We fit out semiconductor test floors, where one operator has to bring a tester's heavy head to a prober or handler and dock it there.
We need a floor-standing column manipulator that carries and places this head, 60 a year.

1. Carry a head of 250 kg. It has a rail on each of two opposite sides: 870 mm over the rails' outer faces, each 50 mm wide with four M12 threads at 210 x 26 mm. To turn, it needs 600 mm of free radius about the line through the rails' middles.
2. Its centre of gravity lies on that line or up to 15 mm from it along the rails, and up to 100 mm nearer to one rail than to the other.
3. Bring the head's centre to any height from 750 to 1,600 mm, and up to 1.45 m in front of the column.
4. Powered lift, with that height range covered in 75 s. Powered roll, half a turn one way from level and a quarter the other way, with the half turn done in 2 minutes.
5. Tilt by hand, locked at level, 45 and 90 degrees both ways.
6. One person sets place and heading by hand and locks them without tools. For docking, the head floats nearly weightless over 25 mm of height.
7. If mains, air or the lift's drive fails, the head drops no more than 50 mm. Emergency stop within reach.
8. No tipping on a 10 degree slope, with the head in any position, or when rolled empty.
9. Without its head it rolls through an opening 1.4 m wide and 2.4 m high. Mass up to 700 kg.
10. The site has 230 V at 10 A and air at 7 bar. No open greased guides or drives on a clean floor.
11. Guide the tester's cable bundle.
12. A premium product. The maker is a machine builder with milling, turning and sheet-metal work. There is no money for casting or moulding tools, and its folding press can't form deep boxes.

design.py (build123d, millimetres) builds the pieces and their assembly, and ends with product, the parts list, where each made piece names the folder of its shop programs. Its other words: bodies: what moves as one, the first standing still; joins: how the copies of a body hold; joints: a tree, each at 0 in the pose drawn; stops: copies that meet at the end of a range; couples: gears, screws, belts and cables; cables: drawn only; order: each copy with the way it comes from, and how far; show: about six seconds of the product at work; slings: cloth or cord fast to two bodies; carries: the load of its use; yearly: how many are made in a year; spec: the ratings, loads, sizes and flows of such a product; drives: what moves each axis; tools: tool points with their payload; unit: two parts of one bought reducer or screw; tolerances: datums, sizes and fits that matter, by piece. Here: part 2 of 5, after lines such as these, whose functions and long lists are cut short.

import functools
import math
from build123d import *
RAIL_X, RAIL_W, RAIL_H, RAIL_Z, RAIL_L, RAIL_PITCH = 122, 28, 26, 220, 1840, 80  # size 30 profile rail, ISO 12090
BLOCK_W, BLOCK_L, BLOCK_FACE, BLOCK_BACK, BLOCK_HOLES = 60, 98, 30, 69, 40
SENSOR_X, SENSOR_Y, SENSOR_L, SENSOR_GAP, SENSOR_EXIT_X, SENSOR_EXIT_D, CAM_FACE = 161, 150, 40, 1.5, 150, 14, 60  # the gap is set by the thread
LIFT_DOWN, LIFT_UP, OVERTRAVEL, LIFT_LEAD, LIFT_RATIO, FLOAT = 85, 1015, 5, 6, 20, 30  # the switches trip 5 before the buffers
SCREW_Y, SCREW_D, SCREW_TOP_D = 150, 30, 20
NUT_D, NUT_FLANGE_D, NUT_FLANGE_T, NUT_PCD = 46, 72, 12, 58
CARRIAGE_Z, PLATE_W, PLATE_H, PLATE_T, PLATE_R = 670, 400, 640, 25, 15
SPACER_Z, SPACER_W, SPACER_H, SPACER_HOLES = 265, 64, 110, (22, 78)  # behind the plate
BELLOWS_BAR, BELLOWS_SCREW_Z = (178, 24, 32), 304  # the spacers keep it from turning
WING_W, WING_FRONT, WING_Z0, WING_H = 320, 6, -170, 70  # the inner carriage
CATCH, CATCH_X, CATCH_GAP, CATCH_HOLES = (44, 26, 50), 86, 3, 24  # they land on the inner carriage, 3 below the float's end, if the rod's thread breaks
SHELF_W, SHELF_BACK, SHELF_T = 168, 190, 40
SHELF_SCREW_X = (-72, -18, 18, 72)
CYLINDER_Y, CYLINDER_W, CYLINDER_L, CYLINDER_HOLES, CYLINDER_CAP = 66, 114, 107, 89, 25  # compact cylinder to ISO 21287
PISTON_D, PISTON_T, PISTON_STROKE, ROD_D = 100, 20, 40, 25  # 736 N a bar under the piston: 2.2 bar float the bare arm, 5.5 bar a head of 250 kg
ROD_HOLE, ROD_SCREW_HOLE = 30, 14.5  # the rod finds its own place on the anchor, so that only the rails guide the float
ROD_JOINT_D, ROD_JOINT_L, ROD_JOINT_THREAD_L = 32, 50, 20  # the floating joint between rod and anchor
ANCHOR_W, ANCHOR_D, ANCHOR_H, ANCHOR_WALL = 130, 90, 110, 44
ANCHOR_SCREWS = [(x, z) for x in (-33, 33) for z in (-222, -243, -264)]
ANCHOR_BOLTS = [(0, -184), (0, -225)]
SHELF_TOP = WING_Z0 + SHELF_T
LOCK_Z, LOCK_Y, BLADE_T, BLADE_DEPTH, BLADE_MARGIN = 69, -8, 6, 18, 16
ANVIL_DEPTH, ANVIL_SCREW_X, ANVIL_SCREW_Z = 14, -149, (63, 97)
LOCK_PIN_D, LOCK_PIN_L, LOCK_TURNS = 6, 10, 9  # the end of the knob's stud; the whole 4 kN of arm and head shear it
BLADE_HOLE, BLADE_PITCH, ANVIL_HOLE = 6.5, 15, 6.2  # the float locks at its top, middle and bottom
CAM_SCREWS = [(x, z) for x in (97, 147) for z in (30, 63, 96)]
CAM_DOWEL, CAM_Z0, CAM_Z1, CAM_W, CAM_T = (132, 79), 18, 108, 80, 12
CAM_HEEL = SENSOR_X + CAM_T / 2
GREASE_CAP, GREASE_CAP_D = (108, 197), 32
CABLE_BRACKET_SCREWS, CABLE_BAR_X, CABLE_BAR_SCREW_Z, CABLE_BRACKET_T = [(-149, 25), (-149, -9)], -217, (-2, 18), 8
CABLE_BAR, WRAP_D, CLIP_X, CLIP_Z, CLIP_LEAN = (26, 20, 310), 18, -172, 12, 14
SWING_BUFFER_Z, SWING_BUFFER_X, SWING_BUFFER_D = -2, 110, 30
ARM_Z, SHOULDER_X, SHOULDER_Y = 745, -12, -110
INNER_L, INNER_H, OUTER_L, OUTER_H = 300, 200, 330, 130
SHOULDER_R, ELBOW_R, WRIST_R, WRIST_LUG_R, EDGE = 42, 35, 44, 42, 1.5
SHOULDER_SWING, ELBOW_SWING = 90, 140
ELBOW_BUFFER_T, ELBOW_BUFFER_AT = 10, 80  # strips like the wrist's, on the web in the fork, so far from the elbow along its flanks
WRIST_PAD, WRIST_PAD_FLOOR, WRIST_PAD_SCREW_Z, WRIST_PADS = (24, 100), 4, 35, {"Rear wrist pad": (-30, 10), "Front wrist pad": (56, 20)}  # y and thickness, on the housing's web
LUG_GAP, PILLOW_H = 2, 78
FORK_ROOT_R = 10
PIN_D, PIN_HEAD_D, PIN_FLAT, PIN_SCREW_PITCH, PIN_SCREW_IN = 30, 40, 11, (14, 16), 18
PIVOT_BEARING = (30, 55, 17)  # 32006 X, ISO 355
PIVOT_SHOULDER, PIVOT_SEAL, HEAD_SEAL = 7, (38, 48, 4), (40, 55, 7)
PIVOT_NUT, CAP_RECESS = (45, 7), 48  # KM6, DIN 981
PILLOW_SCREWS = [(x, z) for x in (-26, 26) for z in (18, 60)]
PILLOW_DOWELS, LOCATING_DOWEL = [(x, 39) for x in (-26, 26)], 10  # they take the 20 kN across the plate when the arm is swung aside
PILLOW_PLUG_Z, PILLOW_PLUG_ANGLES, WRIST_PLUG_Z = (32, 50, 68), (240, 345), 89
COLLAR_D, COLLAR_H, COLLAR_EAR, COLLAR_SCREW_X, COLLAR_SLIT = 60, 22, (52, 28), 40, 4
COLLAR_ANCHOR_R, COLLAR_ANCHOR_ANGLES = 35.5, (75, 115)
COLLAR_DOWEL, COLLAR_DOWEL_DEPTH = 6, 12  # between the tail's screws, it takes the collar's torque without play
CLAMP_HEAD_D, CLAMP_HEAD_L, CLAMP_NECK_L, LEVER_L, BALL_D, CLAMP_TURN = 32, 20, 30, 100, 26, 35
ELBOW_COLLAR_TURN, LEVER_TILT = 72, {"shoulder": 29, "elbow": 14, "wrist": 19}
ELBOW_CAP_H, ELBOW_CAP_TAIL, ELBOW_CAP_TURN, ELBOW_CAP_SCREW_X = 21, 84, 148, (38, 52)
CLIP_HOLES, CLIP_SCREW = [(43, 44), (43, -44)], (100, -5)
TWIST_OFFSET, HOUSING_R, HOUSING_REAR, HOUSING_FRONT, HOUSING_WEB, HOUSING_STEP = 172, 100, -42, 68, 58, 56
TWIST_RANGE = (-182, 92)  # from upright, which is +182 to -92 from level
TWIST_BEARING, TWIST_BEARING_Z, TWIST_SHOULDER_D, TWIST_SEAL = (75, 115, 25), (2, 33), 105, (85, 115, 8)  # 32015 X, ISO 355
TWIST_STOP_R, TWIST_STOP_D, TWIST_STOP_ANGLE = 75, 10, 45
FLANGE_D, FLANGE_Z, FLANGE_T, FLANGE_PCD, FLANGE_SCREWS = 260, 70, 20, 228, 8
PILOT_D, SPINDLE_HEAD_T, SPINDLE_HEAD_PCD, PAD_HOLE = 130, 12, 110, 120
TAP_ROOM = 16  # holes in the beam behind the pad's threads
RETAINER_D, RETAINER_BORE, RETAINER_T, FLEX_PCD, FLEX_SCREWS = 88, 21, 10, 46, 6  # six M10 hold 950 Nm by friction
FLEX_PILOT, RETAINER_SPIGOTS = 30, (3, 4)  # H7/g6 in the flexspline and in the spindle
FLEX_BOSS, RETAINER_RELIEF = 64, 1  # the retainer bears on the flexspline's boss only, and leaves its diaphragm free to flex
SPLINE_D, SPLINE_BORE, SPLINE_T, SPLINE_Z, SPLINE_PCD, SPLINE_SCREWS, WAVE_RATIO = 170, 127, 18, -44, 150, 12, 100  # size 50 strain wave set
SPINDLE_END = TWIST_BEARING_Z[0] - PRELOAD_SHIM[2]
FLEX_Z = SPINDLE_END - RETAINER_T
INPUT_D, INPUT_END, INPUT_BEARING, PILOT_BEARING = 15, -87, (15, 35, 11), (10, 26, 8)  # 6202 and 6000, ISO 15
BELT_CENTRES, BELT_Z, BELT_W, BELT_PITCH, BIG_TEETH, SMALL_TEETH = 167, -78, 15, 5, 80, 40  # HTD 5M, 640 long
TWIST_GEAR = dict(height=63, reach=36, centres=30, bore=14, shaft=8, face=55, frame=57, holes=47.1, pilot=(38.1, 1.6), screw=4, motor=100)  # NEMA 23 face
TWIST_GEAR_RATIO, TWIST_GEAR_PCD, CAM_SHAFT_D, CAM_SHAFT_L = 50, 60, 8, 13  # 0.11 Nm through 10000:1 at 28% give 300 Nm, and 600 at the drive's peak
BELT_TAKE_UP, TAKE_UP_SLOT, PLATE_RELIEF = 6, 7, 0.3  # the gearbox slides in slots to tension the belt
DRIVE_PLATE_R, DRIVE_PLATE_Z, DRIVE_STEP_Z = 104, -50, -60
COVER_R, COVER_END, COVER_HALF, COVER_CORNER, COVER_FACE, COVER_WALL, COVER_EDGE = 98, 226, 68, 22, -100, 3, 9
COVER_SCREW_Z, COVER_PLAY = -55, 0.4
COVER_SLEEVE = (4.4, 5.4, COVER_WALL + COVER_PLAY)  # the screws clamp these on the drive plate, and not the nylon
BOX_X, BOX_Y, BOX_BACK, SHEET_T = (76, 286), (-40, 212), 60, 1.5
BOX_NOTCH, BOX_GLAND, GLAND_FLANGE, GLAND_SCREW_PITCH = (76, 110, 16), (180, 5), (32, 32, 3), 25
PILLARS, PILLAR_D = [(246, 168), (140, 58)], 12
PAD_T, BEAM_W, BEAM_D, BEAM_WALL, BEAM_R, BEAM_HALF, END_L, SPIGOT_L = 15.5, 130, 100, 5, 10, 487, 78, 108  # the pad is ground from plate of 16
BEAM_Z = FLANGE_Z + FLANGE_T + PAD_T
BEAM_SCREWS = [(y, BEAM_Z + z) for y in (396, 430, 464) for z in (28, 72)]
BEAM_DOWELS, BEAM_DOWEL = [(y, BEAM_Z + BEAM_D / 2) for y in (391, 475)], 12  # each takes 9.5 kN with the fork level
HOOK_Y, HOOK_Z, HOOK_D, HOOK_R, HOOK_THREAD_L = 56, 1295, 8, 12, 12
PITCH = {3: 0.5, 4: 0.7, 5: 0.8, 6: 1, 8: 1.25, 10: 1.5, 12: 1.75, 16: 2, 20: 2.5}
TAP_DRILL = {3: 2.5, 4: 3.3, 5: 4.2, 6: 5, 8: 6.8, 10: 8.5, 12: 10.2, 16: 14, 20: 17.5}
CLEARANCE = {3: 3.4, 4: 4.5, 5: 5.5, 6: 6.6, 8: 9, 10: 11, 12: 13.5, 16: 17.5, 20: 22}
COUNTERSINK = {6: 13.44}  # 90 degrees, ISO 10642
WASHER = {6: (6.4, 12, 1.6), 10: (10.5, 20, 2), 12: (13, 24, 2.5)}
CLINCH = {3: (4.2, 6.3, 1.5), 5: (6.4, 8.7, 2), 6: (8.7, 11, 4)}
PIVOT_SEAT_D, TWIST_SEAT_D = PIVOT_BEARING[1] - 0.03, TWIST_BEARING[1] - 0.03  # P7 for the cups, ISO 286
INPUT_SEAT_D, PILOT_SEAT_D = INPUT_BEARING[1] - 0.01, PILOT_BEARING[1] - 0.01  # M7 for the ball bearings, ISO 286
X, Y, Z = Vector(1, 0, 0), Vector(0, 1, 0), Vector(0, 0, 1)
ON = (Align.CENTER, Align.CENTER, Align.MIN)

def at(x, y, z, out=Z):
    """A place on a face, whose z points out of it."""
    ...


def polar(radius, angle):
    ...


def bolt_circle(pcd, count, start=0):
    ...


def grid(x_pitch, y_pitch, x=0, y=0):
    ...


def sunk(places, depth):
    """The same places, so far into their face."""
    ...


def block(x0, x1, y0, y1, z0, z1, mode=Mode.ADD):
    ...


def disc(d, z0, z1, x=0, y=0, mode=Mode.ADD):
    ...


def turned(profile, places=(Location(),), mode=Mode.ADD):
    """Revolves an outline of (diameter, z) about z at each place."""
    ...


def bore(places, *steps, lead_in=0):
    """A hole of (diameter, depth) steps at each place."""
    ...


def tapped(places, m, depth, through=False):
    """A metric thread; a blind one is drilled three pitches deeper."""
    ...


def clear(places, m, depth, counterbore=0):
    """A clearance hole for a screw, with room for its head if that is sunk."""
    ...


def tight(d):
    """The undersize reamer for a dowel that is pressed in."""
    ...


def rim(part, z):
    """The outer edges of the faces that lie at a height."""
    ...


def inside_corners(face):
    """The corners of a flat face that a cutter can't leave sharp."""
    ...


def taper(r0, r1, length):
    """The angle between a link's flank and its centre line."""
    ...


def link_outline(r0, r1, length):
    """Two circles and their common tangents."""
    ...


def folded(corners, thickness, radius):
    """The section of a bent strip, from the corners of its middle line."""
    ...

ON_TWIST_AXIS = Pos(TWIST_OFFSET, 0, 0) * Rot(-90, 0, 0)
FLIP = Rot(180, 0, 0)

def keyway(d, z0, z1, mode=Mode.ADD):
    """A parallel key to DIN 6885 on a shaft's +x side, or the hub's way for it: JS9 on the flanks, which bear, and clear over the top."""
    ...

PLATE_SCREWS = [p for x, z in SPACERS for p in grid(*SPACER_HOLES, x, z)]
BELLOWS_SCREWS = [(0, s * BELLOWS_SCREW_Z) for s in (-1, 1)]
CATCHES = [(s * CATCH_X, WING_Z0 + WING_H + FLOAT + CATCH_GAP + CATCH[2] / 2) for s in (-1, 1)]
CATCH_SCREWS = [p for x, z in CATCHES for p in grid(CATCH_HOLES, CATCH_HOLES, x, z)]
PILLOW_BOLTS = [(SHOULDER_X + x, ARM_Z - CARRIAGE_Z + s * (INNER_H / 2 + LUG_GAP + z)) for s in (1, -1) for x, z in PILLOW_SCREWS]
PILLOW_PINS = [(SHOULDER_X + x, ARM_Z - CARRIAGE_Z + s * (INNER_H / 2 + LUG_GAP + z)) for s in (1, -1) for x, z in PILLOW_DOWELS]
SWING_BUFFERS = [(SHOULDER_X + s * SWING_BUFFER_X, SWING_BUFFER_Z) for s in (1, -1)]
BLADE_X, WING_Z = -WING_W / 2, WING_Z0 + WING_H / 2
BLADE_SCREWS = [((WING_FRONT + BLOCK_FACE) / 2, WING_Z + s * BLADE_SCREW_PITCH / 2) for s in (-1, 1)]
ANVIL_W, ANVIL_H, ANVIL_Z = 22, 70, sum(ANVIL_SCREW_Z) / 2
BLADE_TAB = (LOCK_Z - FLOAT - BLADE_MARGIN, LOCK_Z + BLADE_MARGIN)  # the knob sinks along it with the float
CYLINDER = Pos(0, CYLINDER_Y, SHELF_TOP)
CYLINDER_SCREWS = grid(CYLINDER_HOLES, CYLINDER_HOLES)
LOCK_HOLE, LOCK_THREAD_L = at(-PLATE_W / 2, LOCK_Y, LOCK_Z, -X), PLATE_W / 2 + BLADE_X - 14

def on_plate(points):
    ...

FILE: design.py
def make_carriage_plate():
    with BuildPart() as plate:
        with BuildSketch(Plane.XZ):
            RectangleRounded(PLATE_W, PLATE_H, PLATE_R)
        extrude(amount=PLATE_T)
        chamfer(plate.faces().sort_by(Axis.Y)[0].edges(), 1)
        with BuildSketch(Plane.XZ):  # room for the lock's anvil and blade
            with Locations((BLADE_X + 6, ANVIL_Z)):
                RectangleRounded(40, ANVIL_H + 14, 7)
        extrude(amount=ANVIL_DEPTH, mode=Mode.SUBTRACT)
        with BuildSketch(Plane.XZ):
            with Locations((BLADE_X - 5, LOCK_Z)):
                RectangleRounded(18, 2 * (FLOAT + BLADE_MARGIN + 6), 7)
        extrude(amount=BLADE_DEPTH + 1, mode=Mode.SUBTRACT)
        clear(on_plate(PLATE_SCREWS + BELLOWS_SCREWS + ANCHOR_BOLTS + CATCH_SCREWS), 8, PLATE_T, 8.5)
        clear(on_plate(ANCHOR_SCREWS + CAM_SCREWS), 6, PLATE_T, 6.5)
        clear(on_plate([(ANVIL_SCREW_X, z) for z in ANVIL_SCREW_Z]), 6, PLATE_T, 6.5)
        bore(on_plate([CAM_DOWEL] + CATCHES + PILLOW_PINS), (tight(LOCATING_DOWEL), PLATE_T))
        tapped(on_plate(CABLE_BRACKET_SCREWS), 6, 14)
        tapped(on_plate(SWING_BUFFERS), 8, 14)
        tapped(on_plate([GREASE_CAP]), 20, PLATE_T, through=True)
        clear([at(x, 0, z, Y) for x, z in PILLOW_BOLTS], 12, PLATE_T, 12.5)
        tapped([LOCK_HOLE], 8, LOCK_THREAD_L, through=True)
    return plate.part


def make_grease_cap():
    """It closes the hole through which the upper guide block is greased."""
    with BuildPart() as cap:
        turned([(0, -10), (20, -10), (20, 0), (GREASE_CAP_D, 0), (GREASE_CAP_D, 2), (GREASE_CAP_D - 3, 4), (0, 4)])
        with BuildSketch(Plane.XY.offset(4)):
            RegularPolygon(5, 6, major_radius=False)
        extrude(amount=-7, mode=Mode.SUBTRACT)
    return cap.part


def make_spacer():
    with BuildPart() as spacer:
        block(-SPACER_W / 2, SPACER_W / 2, 0, BLOCK_FACE, -SPACER_H / 2, SPACER_H / 2)
        clear([at(x, 0, z, -Y) for x, z in grid(BLOCK_HOLES, BLOCK_HOLES)], 8, BLOCK_FACE, 15)
        tapped([at(x, 0, z, -Y) for x, z in grid(*SPACER_HOLES)], 8, BLOCK_FACE, through=True)
    return spacer.part


def make_bellows_bar():
    with BuildPart() as bar:
        Box(*BELLOWS_BAR, align=(Align.CENTER, Align.MIN, Align.CENTER))
        tapped([at(0, 0, 0, -Y)], 8, BELLOWS_BAR[1], through=True)
    return bar.part


WING_SCREWS = [p for s in (-1, 1) for p in grid(BLOCK_HOLES, BLOCK_HOLES, s * RAIL_X, WING_Z)]
SHELF_SCREWS = [(x, WING_Z0 + SHELF_T / 2) for x in SHELF_SCREW_X]


def make_inner_carriage():
    thick = BLOCK_FACE - WING_FRONT
    with BuildPart() as wing:
        block(-WING_W / 2, WING_W / 2, WING_FRONT, BLOCK_FACE, WING_Z0, WING_Z0 + WING_H)
        block(-CYLINDER_W / 2 - 2, CYLINDER_W / 2 + 2, WING_FRONT, BLOCK_FACE, SHELF_TOP, WING_Z0 + WING_H, Mode.SUBTRACT)
        tapped([CYLINDER * at(x, y, 0) for x, y in CYLINDER_SCREWS if y < 0], 8, 16)
        clear([at(x, WING_FRONT, z, -Y) for x, z in WING_SCREWS], 8, thick, 9)
        clear([at(x, WING_FRONT, z, -Y) for x, z in SHELF_SCREWS], 10, thick, 10.5)
        tapped([at(BLADE_X, y, z, -X) for y, z in BLADE_SCREWS], 6, 12)
    return wing.part


def make_nut_shelf():
    """The nut lifts it from below, and the float cylinder stands on it."""
    with BuildPart() as shelf:
        block(-SHELF_W / 2, SHELF_W / 2, BLOCK_FACE, SHELF_BACK, WING_Z0, SHELF_TOP)
        bore([at(0, SCREW_Y, SHELF_TOP)], (NUT_D, SHELF_T), lead_in=0.5)
        clear([at(x, SCREW_Y + y, SHELF_TOP) for x, y in bolt_circle(NUT_PCD, 4, 45)], 6, SHELF_T)
        bore([CYLINDER], (ROD_HOLE, SHELF_T), lead_in=0.5)
        tapped([CYLINDER * at(x, y, 0) for x, y in CYLINDER_SCREWS if y > 0], 8, 16)
        tapped([at(x, BLOCK_FACE, z, -Y) for x, z in SHELF_SCREWS], 10, 20)
    return shelf.part


def make_bush(bore_d, seat_d, length, flange_d=0, flange_t=0):
    d = seat_d + 0.05  # s6, for a press fit in an H7 seat
    with BuildPart() as bush:
        flange = [(flange_d, 0), (flange_d, flange_t), (bore_d, flange_t)] if flange_d else [(bore_d, 0)]
        turned([(bore_d, -length), (d - 1, -length), (d, 0.5 - length), (d, 0), *flange])
    return bush.part


def make_rod_anchor():
    """The carriage hangs on the floating joint by its step, which is open for a spanner; at the top of the float its wall meets the shelf."""
    with BuildPart() as anchor:
        block(-ANCHOR_W / 2, ANCHOR_W / 2, 0, ANCHOR_D, WING_Z0 - ANCHOR_H, WING_Z0)
        block(-ANCHOR_W / 2, ANCHOR_W / 2, ANCHOR_WALL, ANCHOR_D, WING_Z0 - ROD_JOINT_L, WING_Z0, Mode.SUBTRACT)
        tapped([at(x, 0, z, -Y) for x, z in ANCHOR_SCREWS], 6, 16)
        tapped([at(x, 0, z, -Y) for x, z in ANCHOR_BOLTS], 8, 18)
        bore([at(0, CYLINDER_Y, WING_Z0)], (ROD_SCREW_HOLE, ANCHOR_H))
    return anchor.part


CYLINDER_PORT, AIRWAY = at(-CYLINDER_W / 2 - 10, 0, 34), 4
FLOAT_SWITCHES = [Pos(CYLINDER_W / 2, y, CYLINDER_CAP + PISTON_T / 2 + z) for y, z in ((-12, 3), (12, FLOAT - 3))]  # 3 short of each end of the float
FLOAT_SWITCH = (5, 6, 24)


def make_float_cylinder():
    """Air enters under the piston by a throttled elbow, which lets the carriage down gently if the hose bursts; the room above breathes through a silencer."""
    side, port = CYLINDER_W / 2, CYLINDER_PORT.position
    with BuildPart() as cylinder:
        with BuildSketch():
            RectangleRounded(CYLINDER_W, CYLINDER_W, 12)
        extrude(amount=CYLINDER_L)
        turned([(0, 0), (13, 0), (13, 16), (0, 16)], [at(-side, 0, CYLINDER_CAP / 2, -X)])
        disc(11, CYLINDER_CAP / 2, port.Z, port.X)
        turned([(0, 0), (12, 0), (12, 4), (8, 5), (0, 5)], [at(-side, 0, CYLINDER_L - 10, -X)])
        bore([at(0, 0, 0, -Z)], (ROD_D + 0.1, CYLINDER_CAP), (PISTON_D, CYLINDER_CAP + PISTON_T + PISTON_STROKE))
        bore([CYLINDER_PORT], (AIRWAY, port.Z - CYLINDER_CAP / 2 + AIRWAY / 2))
        bore([at(port.X, 0, CYLINDER_CAP / 2, -X)], (AIRWAY, -port.X - PISTON_D / 2 + 10))
        bore([at(10 - PISTON_D / 2, 0, CYLINDER_CAP)], (AIRWAY, CYLINDER_CAP / 2 + AIRWAY / 2))
        bore([at(-side - 5, 0, CYLINDER_L - 10, -X)], (AIRWAY, side + 15 - PISTON_D / 2))
        bore([at(10 - PISTON_D / 2, 0, CYLINDER_L - 10 + AIRWAY / 2)], (AIRWAY, CYLINDER_CAP))
        clear([at(x, y, CYLINDER_L) for x, y in CYLINDER_SCREWS], 8, CYLINDER_L)
    return cylinder.part


ROD_END, ROD_THREAD_L = at(0, 0, -SHELF_T, -Z), 22


def make_float_piston():
    low = CYLINDER_CAP + FLOAT
    with BuildPart() as piston:
        disc(PISTON_D - 0.1, low, low + PISTON_T)
        disc(ROD_D, -SHELF_T, low)
        bore([ROD_END], (12, ROD_THREAD_L))
    return piston.part


def make_floating_joint():
    """Its ball swivels and slides in its case, so that the rod takes no side load when the carriage plate bends. Drawn centred and in one piece"""
    with BuildPart() as joint:
        turned([(0, -ROD_JOINT_THREAD_L), (10, -ROD_JOINT_THREAD_L), (12, 1 - ROD_JOINT_THREAD_L), (12, 10), (ROD_JOINT_D, 10), (ROD_JOINT_D, 30), (0, 30)])
        for flats, low, high in ((19, 0, 7), (24, 30, ROD_JOINT_L)):
            with BuildSketch(Plane.XY.offset(low)):
                RegularPolygon(flats / 2, 6, major_radius=False)
            extrude(amount=high - low)
        bore([at(0, 0, ROD_JOINT_L)], (12, ROD_JOINT_THREAD_L))
    return joint.part


def make_float_switch():
    with BuildPart() as switch:
        Box(*FLOAT_SWITCH, align=(Align.MIN, Align.CENTER, Align.CENTER))
    return switch.part


def make_lock_blade():
    """It rises from the inner carriage. The side knob's pin passes one of its holes into the anvil, and the stud's shoulder clamps it there. Drawn in the plane of y and z."""
    low, high = BLADE_TAB
    with BuildPart() as blade:
        with BuildSketch():
            Polygon((WING_FRONT, WING_Z0), (BLOCK_FACE, WING_Z0), (BLOCK_FACE, high), (-BLADE_DEPTH, high), (-BLADE_DEPTH, low), (WING_FRONT, low), align=None)
            fillet(vertices(), 3)
            with Locations(*[(LOCK_Y, LOCK_Z - sink) for sink in range(0, FLOAT + 1, BLADE_PITCH)]):
                Circle(BLADE_HOLE / 2, mode=Mode.SUBTRACT)
        extrude(amount=BLADE_T)
        bore([at(y, z, 0, -Z) for y, z in BLADE_SCREWS], (CLEARANCE[6], BLADE_T), lead_in=(COUNTERSINK[6] - CLEARANCE[6]) / 2)
    return blade.part


def make_lock_anvil():
    """It bears the lock pin's far end, and is set to the pin before its screws are drawn tight."""
    with BuildPart() as anvil:
        block(BLADE_X, BLADE_X + ANVIL_W, -ANVIL_DEPTH, 10, ANVIL_Z - ANVIL_H / 2, ANVIL_Z + ANVIL_H / 2)
        tapped([at(ANVIL_SCREW_X, 10, z, Y) for z in ANVIL_SCREW_Z], 6, ANVIL_DEPTH + 10, through=True)
        bore([at(BLADE_X, LOCK_Y, LOCK_Z, -X)], (ANVIL_HOLE, LOCK_PIN_L - BLADE_T + 1))
    return anvil.part


LOCK_STEM, LOCK_GRIP_D, LOCK_NECK = 55, 64, 22


def star_knob_socket(d, neck):
    return neck + 0.28 * d - 3


def make_star_knob(d, m, stem, neck=0):
    """A lobed grip with a stud of that length, or with a tapped hole if there is no stem."""
    with BuildPart() as knob:
        with BuildSketch(Plane.XY.offset(neck)):
            Circle(d / 2)
            with PolarLocations(0.6 * d, 7):
                Circle(0.17 * d, mode=Mode.SUBTRACT)
        extrude(amount=0.28 * d)
        disc(max(0.34 * d, 2 * m), 0, neck + 1)
        if stem:
            disc(m, -stem, 0)
        else:
            disc(m, 0, star_knob_socket(d, neck), mode=Mode.SUBTRACT)
    return knob.part


def make_lock_stud():
    """The steel stud that is moulded into the side knob; its plain end is the lock pin."""
    d, tip = LOCK_PIN_D, -LOCK_STEM - LOCK_PIN_L
    with BuildPart() as stud:
        turned([(0, tip), (d - 1, tip), (d, tip + 0.5), (d, -LOCK_STEM), (8, -LOCK_STEM), (8, star_knob_socket(LOCK_GRIP_D, LOCK_NECK)), (0, star_knob_socket(LOCK_GRIP_D, LOCK_NECK))])
    return stud.part


def make_lock_collar():
    with BuildPart() as collar:
        turned([(8, 0), (26, 0), (30, 2), (30, 8), (26, 10), (8, 10)])
    return collar.part


def make_switch_cam():
    """A steel angle whose short leg comes before the lower limit switch."""
    with BuildPart() as cam:
        block(CAM_HEEL - CAM_W, CAM_HEEL, 0, CAM_T, CAM_Z0, CAM_Z1)
        block(CAM_HEEL - CAM_T, CAM_HEEL, 0, CAM_FACE, CAM_Z0, CAM_Z1)
        tapped([at(x, CAM_T, z, Y) for x, z in CAM_SCREWS], 6, CAM_T, through=True)
        bore([at(CAM_DOWEL[0], CAM_T, CAM_DOWEL[1], Y)], (LOCATING_DOWEL, CAM_T))
    return cam.part


def make_float_catch():
    """It hangs behind the carriage plate, above the inner carriage; a dowel keeps it from slipping under the blow."""
    width, depth, height = CATCH
    with BuildPart() as catch:
        block(-width / 2, width / 2, 0, depth, -height / 2, height / 2)
        tapped([at(x, depth, z, Y) for x, z in grid(CATCH_HOLES, CATCH_HOLES)], 8, depth, through=True)
        bore([at(0, depth, 0, Y)], (LOCATING_DOWEL, depth))
    return catch.part


CABLE_BAR_SCREWS = [(CABLE_BAR_X, z) for z in CABLE_BAR_SCREW_Z]


def make_cable_bracket():
    with BuildPart() as bracket:
        with BuildSketch():
            with Locations(((CABLE_BAR_X - 11 - 139) / 2, 8)):
                RectangleRounded(-CABLE_BAR_X + 11 - 139, 52, 7)
            with Locations(*CABLE_BRACKET_SCREWS, *CABLE_BAR_SCREWS):
                Circle(CLEARANCE[6] / 2, mode=Mode.SUBTRACT)
        extrude(amount=CABLE_BRACKET_T)
        tapped([at(CLIP_X, CLIP_Z, CABLE_BRACKET_T)], 5, CABLE_BRACKET_T, through=True)
    return bracket.part


CLIP_EYE = (-17, 0, WRAP_D / 2 + 8)


def make_cable_clip():
    with BuildPart() as clip:
        block(CLIP_EYE[0] - 3, 6, -6, 6, 0, 2)
        block(CLIP_EYE[0] - 3, CLIP_EYE[0] + 3, -6, 6, 0, 7.5)
        turned([(WRAP_D, -6), (WRAP_D + 3, -6), (WRAP_D + 3, 6), (WRAP_D, 6)], [at(*CLIP_EYE, Y)])
        clear([at(0, 0, 2)], 5, 2)
    return clip.part


def make_cable_bar():
    """It keeps the arm's cable off the column's edge."""
    with BuildPart() as bar:
        block(CABLE_BAR_X - CABLE_BAR[0] / 2, CABLE_BAR_X + CABLE_BAR[0] / 2, -PLATE_T, CABLE_BAR[1] - PLATE_T, 36 - CABLE_BAR[2], 36)
        tapped(on_plate(CABLE_BAR_SCREWS), 6, CABLE_BAR[1], through=True)
    return bar.part


# ================================================================ Arm

LUG_T = (INNER_H - OUTER_H) / 2 - LUG_GAP
SEAT = LUG_GAP + PIVOT_SHOULDER  # from a hub's face to its bearing
COLLAR_ANCHORS = [polar(COLLAR_ANCHOR_R, a) for a in COLLAR_ANCHOR_ANGLES]
COLLAR_DOWEL_AT = polar(COLLAR_ANCHOR_R, sum(COLLAR_ANCHOR_ANGLES) / 2)
WEB_ANGLE = 180 - ELBOW_SWING - taper(WRIST_R, ELBOW_R, OUTER_L)  # each flank of the web is parallel to the outer link's at that end of the swing
WEB_FLANKS = [Pos(INNER_L, 0, 0) * side * Rot(0, 0, -WEB_ANGLE) * Location(Plane((-ELBOW_BUFFER_AT, -ELBOW_R - ELBOW_BUFFER_T, 0), x_dir=X, z_dir=Y)) for side in (FLIP, Location())]
SWING_BUFFER_H = -SHOULDER_Y - PLATE_T - (SHOULDER_R - (SWING_BUFFER_X - SWING_BUFFER_D / 2 + 2) * math.sin(math.radians(taper(SHOULDER_R, ELBOW_R, INNER_L))))
ELBOW_COLLAR = Pos(INNER_L, 0, -INNER_H / 2 - COLLAR_H) * Rot(0, 0, ELBOW_COLLAR_TURN)  # on the inner link
ELBOW_CAP = Pos(INNER_L, 0, INNER_H / 2) * Rot(0, 0, ELBOW_CAP_TURN)


def wrist_stop(y, thick):
    """The swing at which the outer link's flank meets a pad."""
    face, edges = HOUSING_WEB - thick, (abs(y) - WRIST_PAD[0] / 2, abs(y) + WRIST_PAD[0] / 2)
    lean = max(math.degrees(math.atan2(edge, face) - math.acos(WRIST_R / math.hypot(face, edge))) for edge in edges)
    return math.copysign(round(90 + taper(WRIST_R, ELBOW_R, OUTER_L) - lean, 2), y)


WRIST_SWING = [wrist_stop(*pad) for pad in WRIST_PADS.values()]
WRIST_PAD_SEATS = [Location(Plane((HOUSING_WEB, y, 0), x_dir=Y, z_dir=-X)) for y, _ in WRIST_PADS.values()]
WRIST_PAD_SCREWS = [Pos(0, s * WRIST_PAD_SCREW_Z, 0) for s in (-1, 1)]


def bearing_seat(places, depth):
    """A pivot bearing's seat with its shoulder, and the seal's bore behind it."""
    bore(places, (PIVOT_SEAT_D, depth - PIVOT_SHOULDER), (PIVOT_SEAL[1], depth), lead_in=0.5)


def pin_bore(x, half):
    turned([(0, -half), (PIN_D + 2, -half), (PIN_D, 1 - half), (PIN_D, half - 1), (PIN_D + 2, half), (0, half)], [Pos(x, 0, 0)], Mode.SUBTRACT)


def pin_screws(pin, half):
    """Four set screws on a pin's flat: places at their tips."""
    return [pin * at(x, -PIN_FLAT, z, -Y) for x, z in grid(*PIN_SCREW_PITCH, 0, PIN_SCREW_IN - half)]


SHOULDER_PIN = Location()  # on the inner link
ELBOW_PIN, WRIST_PIN = FLIP, Pos(OUTER_L, 0, 0)  # on the outer link


PILLOW_DEPTH = -SHOULDER_Y - PLATE_T
PILLOW_BACK, PILLOW_SEAT = Pos(0, PILLOW_DEPTH, PILLOW_H / 2), Pos(0, -PIVOT_SEAT_D / 2, PIVOT_SHOULDER + PIVOT_BEARING[2] / 2)
PILLOW_DOWEL_HOLES = [at(x, PILLOW_DEPTH, z, Y) for x, z in PILLOW_DOWELS]


def make_pillow_block():
    with BuildPart() as part:
        with BuildSketch():
            Circle(SHOULDER_R)
            Rectangle(2 * SHOULDER_R, PILLOW_DEPTH, align=(Align.CENTER, Align.MIN))
        extrude(amount=PILLOW_H)
        chamfer(rim(part.part, PILLOW_H), EDGE)
        bearing_seat([at(0, 0, PILLOW_H)], PILLOW_H)
        tapped([at(x, PILLOW_DEPTH, z, Y) for x, z in PILLOW_SCREWS], 12, 26)
        bore(PILLOW_DOWEL_HOLES, (LOCATING_DOWEL, 22))
        tapped([at(x, y, PILLOW_H) for x, y in COLLAR_ANCHORS], 6, 16)
        bore([at(*COLLAR_DOWEL_AT, PILLOW_H)], (tight(COLLAR_DOWEL), COLLAR_DOWEL_DEPTH + 2))
        bore(PILLOW_PLUGS, (11.5, 3.5), (6, 16))  # grease ports
    return part.part


PILLOW_PLUGS = [at(*polar(SHOULDER_R, a), z, Vector(*polar(1, a))) for a in PILLOW_PLUG_ANGLES for z in PILLOW_PLUG_Z]


def make_inner_link():
    """The fork's root is a wedge-shaped web, which ties the lugs close to their bearings and carries the buffers"""
    half = INNER_H / 2
    with BuildPart() as link:
        extrude(link_outline(SHOULDER_R, ELBOW_R, INNER_L), amount=half, both=True)
        chamfer(rim(link.part, half) + rim(link.part, -half), EDGE)
        for flank in WEB_FLANKS:
            with BuildSketch(Plane(flank * Location(Plane.YZ))):
                RectangleRounded(OUTER_H + 2 * LUG_GAP, INNER_L, FORK_ROOT_R, align=(Align.CENTER, Align.MIN))
            extrude(amount=INNER_L, both=True, mode=Mode.SUBTRACT)
        pin_bore(0, half)
        bearing_seat([at(INNER_L, 0, half), at(INNER_L, 0, -half, -Z)], LUG_T)
        tapped(sunk(pin_screws(SHOULDER_PIN, half), -SHOULDER_R), 6, SHOULDER_R, through=True)
        tapped([flank * screw for flank in WEB_FLANKS for screw in WRIST_PAD_SCREWS], 5, 11)
        tapped([ELBOW_COLLAR * at(x, y, COLLAR_H, -Z) for x, y in COLLAR_ANCHORS], 6, 16)
        bore([ELBOW_COLLAR * at(*COLLAR_DOWEL_AT, COLLAR_H, -Z)], (tight(COLLAR_DOWEL), COLLAR_DOWEL_DEPTH + 2))
        tapped([ELBOW_CAP * at(x, 0, 0) for x in ELBOW_CAP_SCREW_X], 6, 14)
    return link.part


def buffer_strip(thick):
    with BuildPart() as pad:
        Box(*WRIST_PAD, thick, align=ON)
        clear(sunk(WRIST_PAD_SCREWS, -thick), 5, thick, thick - WRIST_PAD_FLOOR)
    return pad.part


def make_elbow_buffer():
    return buffer_strip(ELBOW_BUFFER_T)


def make_wrist_pad(name):
    return buffer_strip(WRIST_PADS[name][1])


def on_outer_flank(x, z):
    lean = taper(WRIST_R, ELBOW_R, OUTER_L)
    return at(x, -ELBOW_R / math.cos(math.radians(lean)) - x * math.tan(math.radians(lean)), z, Vector(*polar(1, -90 - lean)))


def make_outer_link():
    half = OUTER_H / 2
    with BuildPart() as link:
        extrude(link_outline(ELBOW_R, WRIST_R, OUTER_L), amount=half, both=True)
        chamfer(rim(link.part, half) + rim(link.part, -half), EDGE)
        for pin in (ELBOW_PIN, WRIST_PIN):
            pin_bore(pin.position.X, half)
            tapped(sunk(pin_screws(pin, half), -WRIST_R), 6, WRIST_R, through=True)
        tapped([on_outer_flank(x, z) for x, z in CLIP_HOLES + [CLIP_SCREW]], 8, 14)  # for the tester's cable clips
    return link.part


PIN_JOURNAL, PIN_FLAT_L = PIN_D - 0.02, 26


def pin_grip(half):
    """From the middle of a hub of that half height to the outer face of its bearing."""
    return half + SEAT + PIVOT_BEARING[2]


def pivot_pin(half, head):
    """The head is the journal that the collar grips; the far end is threaded M30x1.5 for the locknut."""
    d, grip = PIN_JOURNAL, pin_grip(half)
    end, top, journal = -grip - PIVOT_NUT[1] - 1.5, grip + head, PIN_HEAD_D - 0.05
    with BuildPart() as pin:
        turned([(0, end), (d - 2.5, end), (d, end + 1.25), (d, -grip + 1), (d - 2.5, -grip + 1), (d - 2.5, -grip + 4), (d, -grip + 4), (d, grip), (journal - 1, grip), (journal, grip + 0.5), (journal, top - 1), (journal - 2, top), (0, top)])
        block(-PIN_D, PIN_D, -PIN_D, -PIN_FLAT, PIN_SCREW_IN - half - PIN_FLAT_L / 2, PIN_SCREW_IN - half + PIN_FLAT_L / 2, Mode.SUBTRACT)
    return pin.part


def make_shoulder_pin():
    return pivot_pin(INNER_H / 2, PILLOW_H - PIVOT_SHOULDER - PIVOT_BEARING[2] + COLLAR_H)


def make_pivot_pin():
    return pivot_pin(OUTER_H / 2, LUG_T - PIVOT_SHOULDER - PIVOT_BEARING[2] + COLLAR_H)


def make_pivot_spacer():
    """It is faced to suit on assembly, which sets the bearings' preload; the seal runs on it."""
    d = PIVOT_SEAL[0] - 0.04
    with BuildPart() as spacer:
        turned([(PIN_D + 0.1, 0), (d - 1, 0), (d, 0.5), (d, SEAT - 0.5), (d - 1, SEAT), (PIN_D + 0.1, SEAT)])
    return spacer.part


def taper_bearing(size, ring):
    """Cup, or cone with its rollers; the cone goes in from +z."""
    bore_d, d, width = size
    small, large = bore_d + 0.6 * (d - bore_d), bore_d + 0.86 * (d - bore_d)
    with BuildPart() as part:
        if ring == "cup":
            turned([(small, 0), (d - 1, 0), (d, 0.5), (d, 0.76 * width), (large, 0.76 * width)])
        else:
            turned([(bore_d, 0), (bore_d + 0.32 * (d - bore_d), 0), (bore_d + 0.32 * (d - bore_d), 0.5), (small + 0.5 * (large - small) / (0.76 * width) - 0.04, 0.5), (large - 0.04, 0.76 * width),
                    (large - 2, width - 1), (bore_d + 0.45 * (d - bore_d), width - 1), (bore_d + 0.45 * (d - bore_d), width), (bore_d, width)])
    return part.part


def make_seal(size):
    """Drawn free: the shaft opens its lip by a quarter of its thickness, and the bore squeezes its rim by 15%."""
    bore_d, d, width = size[0] - 0.5, size[1] + 0.3, size[2]
    with BuildPart() as seal:
        turned([(bore_d, 0), (d, 0), (d, width), (d - 2, width), (d - 2, 1.5), (bore_d + 2, 1.5), (bore_d + 2, width - 1), (bore_d, width - 1)])
    return seal.part


def make_pivot_cap():
    d, rim_d = PIVOT_SEAT_D + 0.07, PIVOT_BEARING[1] + 5
    with BuildPart() as cap:
        turned([(0, 0), (CAP_RECESS, 0), (CAP_RECESS, -7), (d - 1, -7), (d, -6.5), (d, 0), (rim_d, 0), (rim_d, 2), (rim_d - 2, 3), (0, 3)])
    return cap.part


def collar_outline():
    with BuildSketch() as outline:
        Circle(COLLAR_D / 2)
        Rectangle(COLLAR_EAR[0], COLLAR_EAR[1], align=(Align.MIN, Align.CENTER))
        with Locations(Rot(0, 0, sum(COLLAR_ANCHOR_ANGLES) / 2)):
            Rectangle(COLLAR_ANCHOR_R + 6, 42, align=(Align.MIN, Align.CENTER))
        fillet([v for v in outline.vertices() if math.hypot(v.X, v.Y) > 1], 3.5)
    return outline.sketch


def make_clamp_collar():
    """A slit collar, screwed and dowelled to the lug by its tail, that the lever draws shut on the pin's head, which runs dry above its seal."""
    jaw = (COLLAR_EAR[1] - COLLAR_SLIT) / 2
    with BuildPart() as collar:
        extrude(collar_outline(), amount=COLLAR_H)
        bore([at(0, 0, COLLAR_H)], (PIN_HEAD_D, COLLAR_H), lead_in=0.5)
        block(0, COLLAR_EAR[0], -COLLAR_SLIT / 2, COLLAR_SLIT / 2, 0, COLLAR_H, Mode.SUBTRACT)
        clear([at(x, y, COLLAR_H) for x, y in COLLAR_ANCHORS], 6, COLLAR_H)
        bore([at(*COLLAR_DOWEL_AT, COLLAR_H)], (COLLAR_DOWEL, COLLAR_H))
        clear([at(COLLAR_SCREW_X, -COLLAR_EAR[1] / 2, COLLAR_H / 2, -Y)], 10, jaw)
        tapped([at(COLLAR_SCREW_X, COLLAR_EAR[1] / 2, COLLAR_H / 2, Y)], 10, jaw, through=True)
    return collar.part


CLAMP_STUD_L, LEVER_Z, LEVER_THREAD_L = COLLAR_EAR[1] + WASHER[10][2] + 1, CLAMP_NECK_L + CLAMP_HEAD_L / 2, 12
LEVER_D, LEVER_SOCKET = 10, 10  # the rod bears in the hub at its full diameter, which spares its neck
LEVER_ROD_L = LEVER_L - CLAMP_HEAD_D / 2 + LEVER_SOCKET


def make_clamp_screw():
    d, top, low = CLAMP_HEAD_D, CLAMP_NECK_L + CLAMP_HEAD_L, -CLAMP_STUD_L
    with BuildPart() as screw:
        turned([(0, low), (7.6, low), (10, low + 1.2), (10, 0), (17, 0), (18, 0.5), (18, CLAMP_NECK_L), (d - 2, CLAMP_NECK_L), (d, CLAMP_NECK_L + 1), (d, top - 1.5), (d - 3, top), (0, top)])
        bore([at(-d / 2, 0, LEVER_Z, -X)], (LEVER_D + 1, 1.5), (LEVER_D, LEVER_SOCKET), (8, LEVER_SOCKET + 14), (TAP_DRILL[8], LEVER_SOCKET + 14 + 3 * PITCH[8]))
    return screw.part

def make_lever_rod():
    m, high = LEVER_THREAD_L, LEVER_ROD_L
    with BuildPart() as rod:
        turned([(0, -m), (6, -m), (8, 1 - m), (8, -3), (6, -3), (6, 0), (LEVER_D, 0), (LEVER_D, high), (6, high), (6, high + 3), (8, high + 3), (8, high + m - 1), (6, high + m), (0, high + m)])
    return rod.part


def make_ball_knob():
    with BuildPart() as ball:
        with Locations((0, 0, BALL_D / 2 - 2.5)):
            Sphere(BALL_D / 2)
        disc(BALL_D, -3, 0, mode=Mode.SUBTRACT)
        disc(8, 0, 14, mode=Mode.SUBTRACT)
    return ball.part


ELBOW_HOOK_X, ELBOW_TAIL_W = ELBOW_CAP_TAIL - 11, 26


def make_elbow_cap():
    """It closes the upper bearing; its tail takes the hook for the tester's cable."""
    with BuildPart() as cap:
        with BuildSketch():
            Circle(COLLAR_D / 2)
            Rectangle(ELBOW_CAP_TAIL, ELBOW_TAIL_W, align=(Align.MIN, Align.CENTER))
            fillet([v for v in vertices() if v.X > 1], 6.5)
        extrude(amount=ELBOW_CAP_H)
        chamfer(rim(cap.part, ELBOW_CAP_H), 1)
        bore([at(0, 0, ELBOW_CAP_H)], (44, 3))
        clear([at(x, 0, ELBOW_CAP_H) for x in ELBOW_CAP_SCREW_X], 6, ELBOW_CAP_H, 6.5)
        tapped([at(ELBOW_HOOK_X, 0, ELBOW_CAP_H)], 6, ELBOW_CAP_H / 2, through=True)
        bore([at(ELBOW_HOOK_X, ELBOW_TAIL_W / 2, 8, Y)], (HOOK_D + 0.2, ELBOW_TAIL_W))
    return cap.part


def hook(reach, rise):
    """A rod along z whose end is bent up toward x."""
    with BuildPart() as part:
        with BuildLine():
            FilletPolyline((0, 0, 0), (0, 0, reach), (rise, 0, reach), radius=HOOK_R)
        with BuildSketch():
            Circle(HOOK_D / 2)
        sweep()
    return part.part


ELBOW_HOOK, PENDANT_HOOK = (56, 30), (92, 40)


def make_elbow_hook():
    return hook(*ELBOW_HOOK)


def make_pendant_hook():
    return hook(*PENDANT_HOOK)


# ================================================================ Twist unit

FLANGE_HOLES = bolt_circle(FLANGE_PCD, FLANGE_SCREWS, 180 / FLANGE_SCREWS)
SPLINE_HOLES = bolt_circle(SPLINE_PCD, SPLINE_SCREWS, 180 / SPLINE_SCREWS)
FLEX_HOLES = bolt_circle(FLEX_PCD, FLEX_SCREWS)
WRIST_COLLAR = Pos(0, 0, HOUSING_R)  # on the housing
WRIST_PLUG = at(0, -WRIST_LUG_R, -WRIST_PLUG_Z, -Y)  # a grease port
GROOVE_W, GROOVE_DEPTH = TWIST_STOP_D + 0.6, 9


def make_twist_housing():
    """Drawn about the wrist pin: a barrel for spindle and reducer, and two lugs."""
    r, rear, front = HOUSING_R, HOUSING_REAR, HOUSING_FRONT
    (inner, outer), width = TWIST_BEARING_Z, TWIST_BEARING[2]
    spare = math.degrees((GROOVE_W - TWIST_STOP_D) / 2 / TWIST_STOP_R)
    with BuildPart() as housing:
        with BuildSketch():
            Polygon((0, rear), (TWIST_OFFSET + r, rear), (TWIST_OFFSET + r, front), (HOUSING_STEP, front), (HOUSING_STEP, WRIST_LUG_R), (0, WRIST_LUG_R), align=None)
            fillet([v for v in vertices() if (v.X, v.Y) == (HOUSING_STEP, WRIST_LUG_R)], 11)
            Circle(WRIST_LUG_R)
        extrude(amount=r, both=True)
        with BuildSketch(Plane.XZ):
            with Locations((TWIST_OFFSET, 0)):
                Circle(r)
                Rectangle(2 * TWIST_OFFSET, 2 * r, align=(Align.MAX, Align.CENTER))
            RectangleRounded(2 * HOUSING_WEB, OUTER_H + 2 * LUG_GAP, 10.5, mode=Mode.SUBTRACT)
        extrude(amount=front, both=True, mode=Mode.INTERSECT)
        bearing_seat([at(0, 0, r), at(0, 0, -r, -Z)], LUG_T)
        tapped([WRIST_COLLAR * at(x, y, 0) for x, y in COLLAR_ANCHORS], 6, 16)
        bore([WRIST_COLLAR * at(*COLLAR_DOWEL_AT, 0)], (tight(COLLAR_DOWEL), COLLAR_DOWEL_DEPTH + 2))
        tapped([seat * screw for seat in WRIST_PAD_SEATS for screw in WRIST_PAD_SCREWS], 5, 11)
        tapped([WRIST_PLUG], 4, WRIST_LUG_R - PIVOT_SEAT_D / 2 + 0.5, through=True)
        bore([ON_TWIST_AXIS * at(0, 0, front)], (TWIST_SEAT_D, front - outer), (TWIST_SHOULDER_D, front - rear), lead_in=1)
        bore([ON_TWIST_AXIS * at(0, 0, rear, -Z)], (SPLINE_D, SPLINE_Z + SPLINE_T - rear), (132, inner - 2 - rear), (TWIST_SEAT_D, inner + width - rear), lead_in=1)
        tapped([ON_TWIST_AXIS * at(x, y, SPLINE_Z + SPLINE_T, -Z) for x, y in SPLINE_HOLES], 6, 15)
        with BuildSketch(Plane(ON_TWIST_AXIS).offset(front)):  # the flange's stop dowel runs in this groove
            with BuildLine():
                way = CenterArc((0, 0), TWIST_STOP_R, TWIST_STOP_ANGLE + TWIST_RANGE[0] + spare, TWIST_RANGE[1] - TWIST_RANGE[0] - 2 * spare)
            SlotArc(way, GROOVE_W)
        extrude(amount=-GROOVE_DEPTH, mode=Mode.SUBTRACT)
    return housing.part


HEAD_HOLES = bolt_circle(SPINDLE_HEAD_PCD, FLANGE_SCREWS, 180 / FLANGE_SCREWS)
JACKING_HOLES = bolt_circle(FLANGE_PCD, 2)  # for screws that push the fork off


def make_spindle():
    """Its head lies in front of the flange, and centres the fork's pad; the recess in its other end centres the retainer."""
    d, end, face, shoulder = TWIST_BEARING[0] - 0.02, SPINDLE_END, FLANGE_Z + FLANGE_T, TWIST_BEARING_Z[1] + TWIST_BEARING[2]
    land, head, top = TWIST_SEAL[0] - 0.04, PILOT_D - 0.1, face + SPINDLE_HEAD_T
    with BuildPart() as spindle:
        turned([(0, end), (d - 1, end), (d, end + 0.5), (d, shoulder), (land - 2, shoulder), (land, shoulder + 1), (land, face), (head, face), (head, top - 1), (head - 2, top), (0, top)])
        tapped([at(x, y, top) for x, y in HEAD_HOLES], 10, SPINDLE_HEAD_T, through=True)
        bore([at(0, 0, end, -Z)], (FLEX_PILOT, RETAINER_SPIGOTS[1] + 1), lead_in=0.5)
        tapped([at(x, y, end, -Z) for x, y in FLEX_HOLES], 10, 19)
    return spindle.part


def make_flange():
    with BuildPart() as flange:
        disc(FLANGE_D, FLANGE_Z, FLANGE_Z + FLANGE_T)
        chamfer(rim(flange.part, FLANGE_Z), 1)
        bore([at(0, 0, FLANGE_Z + FLANGE_T)], (TWIST_SEAL[0], FLANGE_T), lead_in=1)
        clear([at(x, y, FLANGE_Z, -Z) for x, y in FLANGE_HOLES], 12, FLANGE_T, 12.5)
        clear([at(x, y, FLANGE_Z, -Z) for x, y in HEAD_HOLES], 10, FLANGE_T, 10.5)
        bore([at(*polar(TWIST_STOP_R, TWIST_STOP_ANGLE), FLANGE_Z, -Z)], (tight(TWIST_STOP_D), FLANGE_T))
        tapped([at(x, y, FLANGE_Z, -Z) for x, y in JACKING_HOLES], 8, FLANGE_T, through=True)
    return flange.part


def make_retainer():
    """Screwed solid to the spindle, it preloads the bearings through a shim. Its two spigots keep the flexspline and the input shaft's pilot bearing on the spindle's axis."""
    seat, top, d = PILOT_SEAT_D, RETAINER_T, FLEX_PILOT - 0.02
    rear, front, relief = -RETAINER_SPIGOTS[0], top + RETAINER_SPIGOTS[1], RETAINER_RELIEF
    with BuildPart() as retainer:
        turned([(seat + 1, rear), (d - 1, rear), (d, rear + 0.5), (d, 0), (FLEX_BOSS - 2 * relief, 0), (FLEX_BOSS, relief), (RETAINER_D - 1, relief), (RETAINER_D, relief + 0.5),
                (RETAINER_D, top - 0.5), (RETAINER_D - 1, top), (d, top), (d, front - 0.5), (d - 1, front),
                (RETAINER_BORE, front), (RETAINER_BORE, PILOT_BEARING[2]), (seat, PILOT_BEARING[2]), (seat, rear + 0.5)])
        clear([at(x, y, top) for x, y in FLEX_HOLES], 10, top)
    return retainer.part


WAVE_Z = (SPLINE_Z, SPLINE_Z + SPLINE_T)


def make_circular_spline():
    with BuildPart() as ring:
        turned([(SPLINE_BORE + 0.2, WAVE_Z[0]), (SPLINE_D - 0.04, WAVE_Z[0]), (SPLINE_D - 0.04, WAVE_Z[1]), (SPLINE_BORE + 0.2, WAVE_Z[1])])
        clear([at(x, y, WAVE_Z[1]) for x, y in SPLINE_HOLES], 6, SPLINE_T)
    return ring.part


def make_flexspline():
    rim_z = SPLINE_Z + 2
    with BuildPart() as cup:
        turned([(FLEX_PILOT, FLEX_Z), (SPLINE_BORE, FLEX_Z), (SPLINE_BORE, rim_z), (SPLINE_BORE - 3, rim_z), (SPLINE_BORE - 3, FLEX_Z - 1.5), (FLEX_BOSS, FLEX_Z - 1.5), (FLEX_BOSS, FLEX_Z - 4), (FLEX_PILOT, FLEX_Z - 4)])
        clear([at(x, y, FLEX_Z) for x, y in FLEX_HOLES], 10, 4)
    return cup.part


def make_wave_generator():
    d, (low, high) = SPLINE_BORE - 3.2, WAVE_Z
    with BuildPart() as wave:
        turned([(INPUT_D, low), (21, low), (21, low + 2), (d, low + 2), (d, high), (INPUT_D, high)])
        keyway(INPUT_D, low, high, Mode.SUBTRACT)
    return wave.part


KEY_L, KEY_Z = 14, (sum(WAVE_Z) / 2, BELT_Z)


def make_input_shaft():
    d, pilot = INPUT_D - 0.01, PILOT_BEARING[0] - 0.01
    with BuildPart() as shaft:
        turned([(0, INPUT_END), (d - 1, INPUT_END), (d, INPUT_END + 0.5), (d, WAVE_Z[1]), (20, WAVE_Z[1]), (20, WAVE_Z[1] + 4), (14, WAVE_Z[1] + 7), (14, FLEX_Z - 0.4), (pilot, FLEX_Z - 0.4),
                (pilot, FLEX_Z + PILOT_BEARING[2] - 0.5), (pilot - 1, FLEX_Z + PILOT_BEARING[2]), (0, FLEX_Z + PILOT_BEARING[2])])
        with BuildSketch(Plane.YZ.offset(INPUT_D / 2)):  # keyways 5 wide, DIN 6885
            with Locations(*[(0, z) for z in KEY_Z]):
                SlotOverall(KEY_L, 5, rotation=90)
        extrude(amount=-3, mode=Mode.SUBTRACT)
        tapped([at(0, 0, INPUT_END, -Z)], 5, 12)
    return shaft.part


def make_key():
    with BuildPart() as key:
        with BuildSketch(Plane.YZ.offset(INPUT_D / 2 - 3)):
            SlotOverall(KEY_L, 5, rotation=90)
        extrude(amount=5)
    return key.part


def ball_bearing(size, ring):
    bore_d, d, width = size
    split = bore_d + 0.32 * (d - bore_d)
    with BuildPart() as part:
        inside, outside = (split + 0.1, d) if ring == "outer" else (bore_d, split)
        turned([(inside, 0), (outside, 0), (outside, width), (inside, width)])
    return part.part


def pulley_d(teeth):
    return teeth * BELT_PITCH / math.pi - 1.14


def pulley(teeth, bore_d, hub_to):
    d, half = pulley_d(teeth), BELT_W / 2 + 1
    with BuildPart() as part:
        disc(d, BELT_Z - half, BELT_Z + half)
        with Locations((0, 0, BELT_Z)), PolarLocations(d / 2 - 0.5, teeth):
            Cylinder(1.55, 2 * half, mode=Mode.SUBTRACT)
        disc(d + 6, BELT_Z - half - 1.5, BELT_Z - half)
        disc(d + 6, BELT_Z + half, BELT_Z + half + 1.5)
        disc(21, BELT_Z, hub_to)
        disc(bore_d, INPUT_END - 2, hub_to, mode=Mode.SUBTRACT)
        keyway(bore_d, INPUT_END - 2, hub_to, Mode.SUBTRACT)
    return part.part


def make_large_pulley():
    return pulley(BIG_TEETH, INPUT_D, SPLINE_Z - INPUT_BEARING[2])


def make_small_pulley():
    return pulley(SMALL_TEETH, TWIST_GEAR["bore"], BELT_Z + 10)


def make_belt():
    big, small = pulley_d(BIG_TEETH) / 2, pulley_d(SMALL_TEETH) / 2
    with BuildPart() as belt:
        extrude(link_outline(big + 1.7, small + 1.7, BELT_CENTRES), amount=BELT_W / 2, both=True)
        extrude(link_outline(big, small, BELT_CENTRES), amount=BELT_W / 2, both=True, mode=Mode.SUBTRACT)
    return belt.part


def make_end_washer():
    with BuildPart() as washer:
        turned([(5.3, 0), (20, 0), (20, 1.5), (5.3, 1.5)])
    return washer.part


COVER_CORNER_AT = (COVER_END - COVER_CORNER, COVER_HALF - COVER_CORNER)
COVER_FLANK = math.degrees(math.atan2(COVER_CORNER_AT[1], COVER_CORNER_AT[0]) + math.acos((COVER_R - COVER_CORNER) / math.hypot(*COVER_CORNER_AT)))


def cover_outline(grow=0):
    """Round about the twist axis, tapering to two rounded corners."""
    r, c, (cx, cy) = COVER_R + grow, COVER_CORNER + grow, COVER_CORNER_AT
    (ax, ay), (bx, by), (mx, my) = polar(r, COVER_FLANK), polar(c, COVER_FLANK), polar(c, COVER_FLANK / 2)
    with BuildSketch() as outline:
        with BuildLine():
            ThreePointArc((ax, ay), (-r, 0), (ax, -ay))
            Line((cx + c, -cy), (cx + c, cy))
            for s in (-1, 1):
                Line((ax, s * ay), (cx + bx, s * (cy + by)))
                ThreePointArc((cx + bx, s * (cy + by)), (cx + mx, s * (cy + my)), (cx + c, s * cy))
        make_face()
    return outline.sketch


def cover_screws(grow=0):
    """Places on the cover's skirt: one on its round top, one at the upper corner, one beneath."""
    corner = Vector(COVER_CORNER_AT[0], -COVER_CORNER_AT[1], COVER_SCREW_Z)
    spots = [(Vector(0, 0, COVER_SCREW_Z), COVER_R, a) for a in (-90, 120)] + [(corner, COVER_CORNER, -55)]
    return [at(*(centre + Vector(*polar(r + grow, a))), Vector(*polar(1, a))) for centre, r, a in spots]


def make_drive_plate():
    """It closes the barrel, carries gearbox and input bearing, and is the front of the motor box."""
    rear, thick, step = HOUSING_REAR, HOUSING_REAR - DRIVE_STEP_Z, -COVER_WALL - COVER_PLAY
    with BuildPart() as plate:
        with BuildSketch(Plane.XY.offset(rear)):
            Circle(DRIVE_PLATE_R)
            add(cover_outline())
            with Locations((sum(BOX_X) / 2, sum(BOX_Y) / 2)):
                RectangleRounded(BOX_X[1] - BOX_X[0], BOX_Y[1] - BOX_Y[0], 3)
            fillet(inside_corners(faces()[0]), 3.5)
            with Locations((BOX_NOTCH[0] + 12, BOX_NOTCH[1] + 10)):  # the motor's vent
                RectangleRounded(BOX_NOTCH[2], BOX_NOTCH[2], 3.5, mode=Mode.SUBTRACT)
        extrude(amount=DRIVE_PLATE_Z - rear)
        extrude(Pos(0, 0, rear) * cover_outline(step), amount=thick, dir=-Z)
        disc(2 * DRIVE_PLATE_R + 2, rear - PLATE_RELIEF, rear, mode=Mode.SUBTRACT)  # so that the screws clamp the circular spline, and not the barrel's rim
        bore([at(0, 0, rear)], (SPLINE_D, rear - SPLINE_Z), (INPUT_SEAT_D, rear - SPLINE_Z + INPUT_BEARING[2]), (29, thick))
        with BuildSketch(Plane.XY.offset(rear)), Locations((BELT_CENTRES, 0)):
            SlotCenterToCenter(BELT_TAKE_UP, 24)
            with Locations(*bolt_circle(TWIST_GEAR_PCD, 4, 45)):
                SlotCenterToCenter(BELT_TAKE_UP, TAKE_UP_SLOT)
        extrude(amount=-thick, mode=Mode.SUBTRACT)
        clear([at(x, y, rear) for x, y in SPLINE_HOLES + PILLARS], 6, thick)
        tapped(cover_screws(step), 4, 8)
    return plate.part


def make_belt_cover():
    depth = DRIVE_PLATE_Z - COVER_FACE
    with BuildPart() as inside:
        extrude(Pos(0, 0, DRIVE_PLATE_Z) * cover_outline(-COVER_WALL), amount=depth - COVER_WALL, dir=-Z)
        fillet(rim(inside.part, COVER_FACE + COVER_WALL), COVER_EDGE - COVER_WALL)
    with BuildPart() as cover:
        extrude(Pos(0, 0, DRIVE_PLATE_Z) * cover_outline(), amount=depth, dir=-Z)
        fillet(rim(cover.part, COVER_FACE), COVER_EDGE)
        add(inside.part, mode=Mode.SUBTRACT)
        bore(cover_screws(), (COVER_SLEEVE[1] + 0.2, COVER_WALL + 1))
    return cover.part


BEND_R = SHEET_T
BOX_BEND = SHEET_T + BEND_R
BOX_GLAND_SEAT, GLAND_SCREWS = Location(Plane((BOX_X[0], *BOX_GLAND), x_dir=Y, z_dir=-X)), [Pos(x, y, 0) for x, y in grid(GLAND_SCREW_PITCH, GLAND_SCREW_PITCH)]
BOX_WALLS = {"right": (BOX_Y[0] + BOX_BEND, BOX_Y[1] - BOX_BEND), "bottom": (BOX_X[0] + BOX_BEND, BOX_X[1] - BOX_BEND), "left": (74, BOX_Y[1] - BOX_BEND), "top": (104, BOX_X[1] - BOX_BEND)}


def box_back():
    """The flat part of the motor cover, cut away round the barrel."""
    with BuildSketch() as back:
        with Locations((sum(BOX_X) / 2, sum(BOX_Y) / 2)):
            Rectangle(BOX_X[1] - BOX_X[0] - 2 * BOX_BEND, BOX_Y[1] - BOX_Y[0] - 2 * BOX_BEND)
        Circle(HOUSING_R + 2, mode=Mode.SUBTRACT)
        with Locations(*PILLARS):
            Circle(CLEARANCE[6] / 2, mode=Mode.SUBTRACT)
    return back.sketch


def make_motor_cover():
    t = SHEET_T
    with BuildPart() as cover:
        extrude(Pos(0, 0, BOX_BACK) * box_back(), amount=t, dir=-Z)
        for wall, plane, edge, way in (("right", Plane.XZ, BOX_X[1], -1), ("left", Plane.XZ, BOX_X[0], 1), ("bottom", Plane.YZ, BOX_Y[1], -1), ("top", Plane.YZ, BOX_Y[0], 1)):
            start, end = BOX_WALLS[wall]
            section = folded([(edge + way * (BOX_BEND + 1), BOX_BACK - t / 2), (edge + way * t / 2, BOX_BACK - t / 2), (edge + way * t / 2, HOUSING_REAR)], t, BEND_R)
            along = Y if plane == Plane.XZ else X
            extrude(Pos(along * start) * plane.location * section, amount=end - start, dir=along)
        bore([BOX_GLAND_SEAT], (16.2, t))
        bore([BOX_GLAND_SEAT * screw for screw in GLAND_SCREWS], (CLINCH[3][0], t))
    return cover.part


def make_flanged_gland():
    thick = GLAND_FLANGE[2]
    with BuildPart() as gland:
        Box(*GLAND_FLANGE, align=ON)
        fillet(gland.edges().filter_by(Axis.Z), 3)
        turned([(0, -6), (16, -6), (16, 0), (19, 0), (19, 7), (21, 7), (21, 19), (15, 25), (0, 25)])
        disc(9, -6, 25, mode=Mode.SUBTRACT)
        clear(sunk(GLAND_SCREWS, -thick), 3, thick)
    return gland.part


PILLAR_L, PILLAR_THREAD_L = BOX_BACK - SHEET_T - HOUSING_REAR, 16


def make_cover_pillar():
    with BuildPart() as pillar:
        disc(PILLAR_D, 0, PILLAR_L)
        tapped([at(0, 0, 0, -Z), at(0, 0, PILLAR_L)], 6, PILLAR_THREAD_L)
    return pillar.part


# ================================================================ Fork

def across_beam(points, half):
    return [at(s * half, y, z, s * X) for s in (-1, 1) for y, z in points]


def make_fork_beam():
    with BuildPart() as beam:
        with BuildSketch(Plane.XZ):
            with Locations((0, BEAM_Z + BEAM_D / 2)):
                RectangleRounded(BEAM_W, BEAM_D, BEAM_R)
                RectangleRounded(BEAM_W - 2 * BEAM_WALL, BEAM_D - 2 * BEAM_WALL, BEAM_R - BEAM_WALL, mode=Mode.SUBTRACT)
        extrude(amount=BEAM_HALF, both=True)
        clear(across_beam([(s * y, z) for s in (-1, 1) for y, z in BEAM_SCREWS], BEAM_W / 2), 10, BEAM_WALL)
        bore(across_beam([(s * y, z) for s in (-1, 1) for y, z in BEAM_DOWELS], BEAM_W / 2), (BEAM_DOWEL, BEAM_WALL))
        bore([at(x, y, BEAM_Z, -Z) for x, y in FLANGE_HOLES if abs(x) < BEAM_W / 2], (TAP_ROOM, BEAM_WALL))
    return beam.part


PAD_REGISTER = SPINDLE_HEAD_T + 0.5
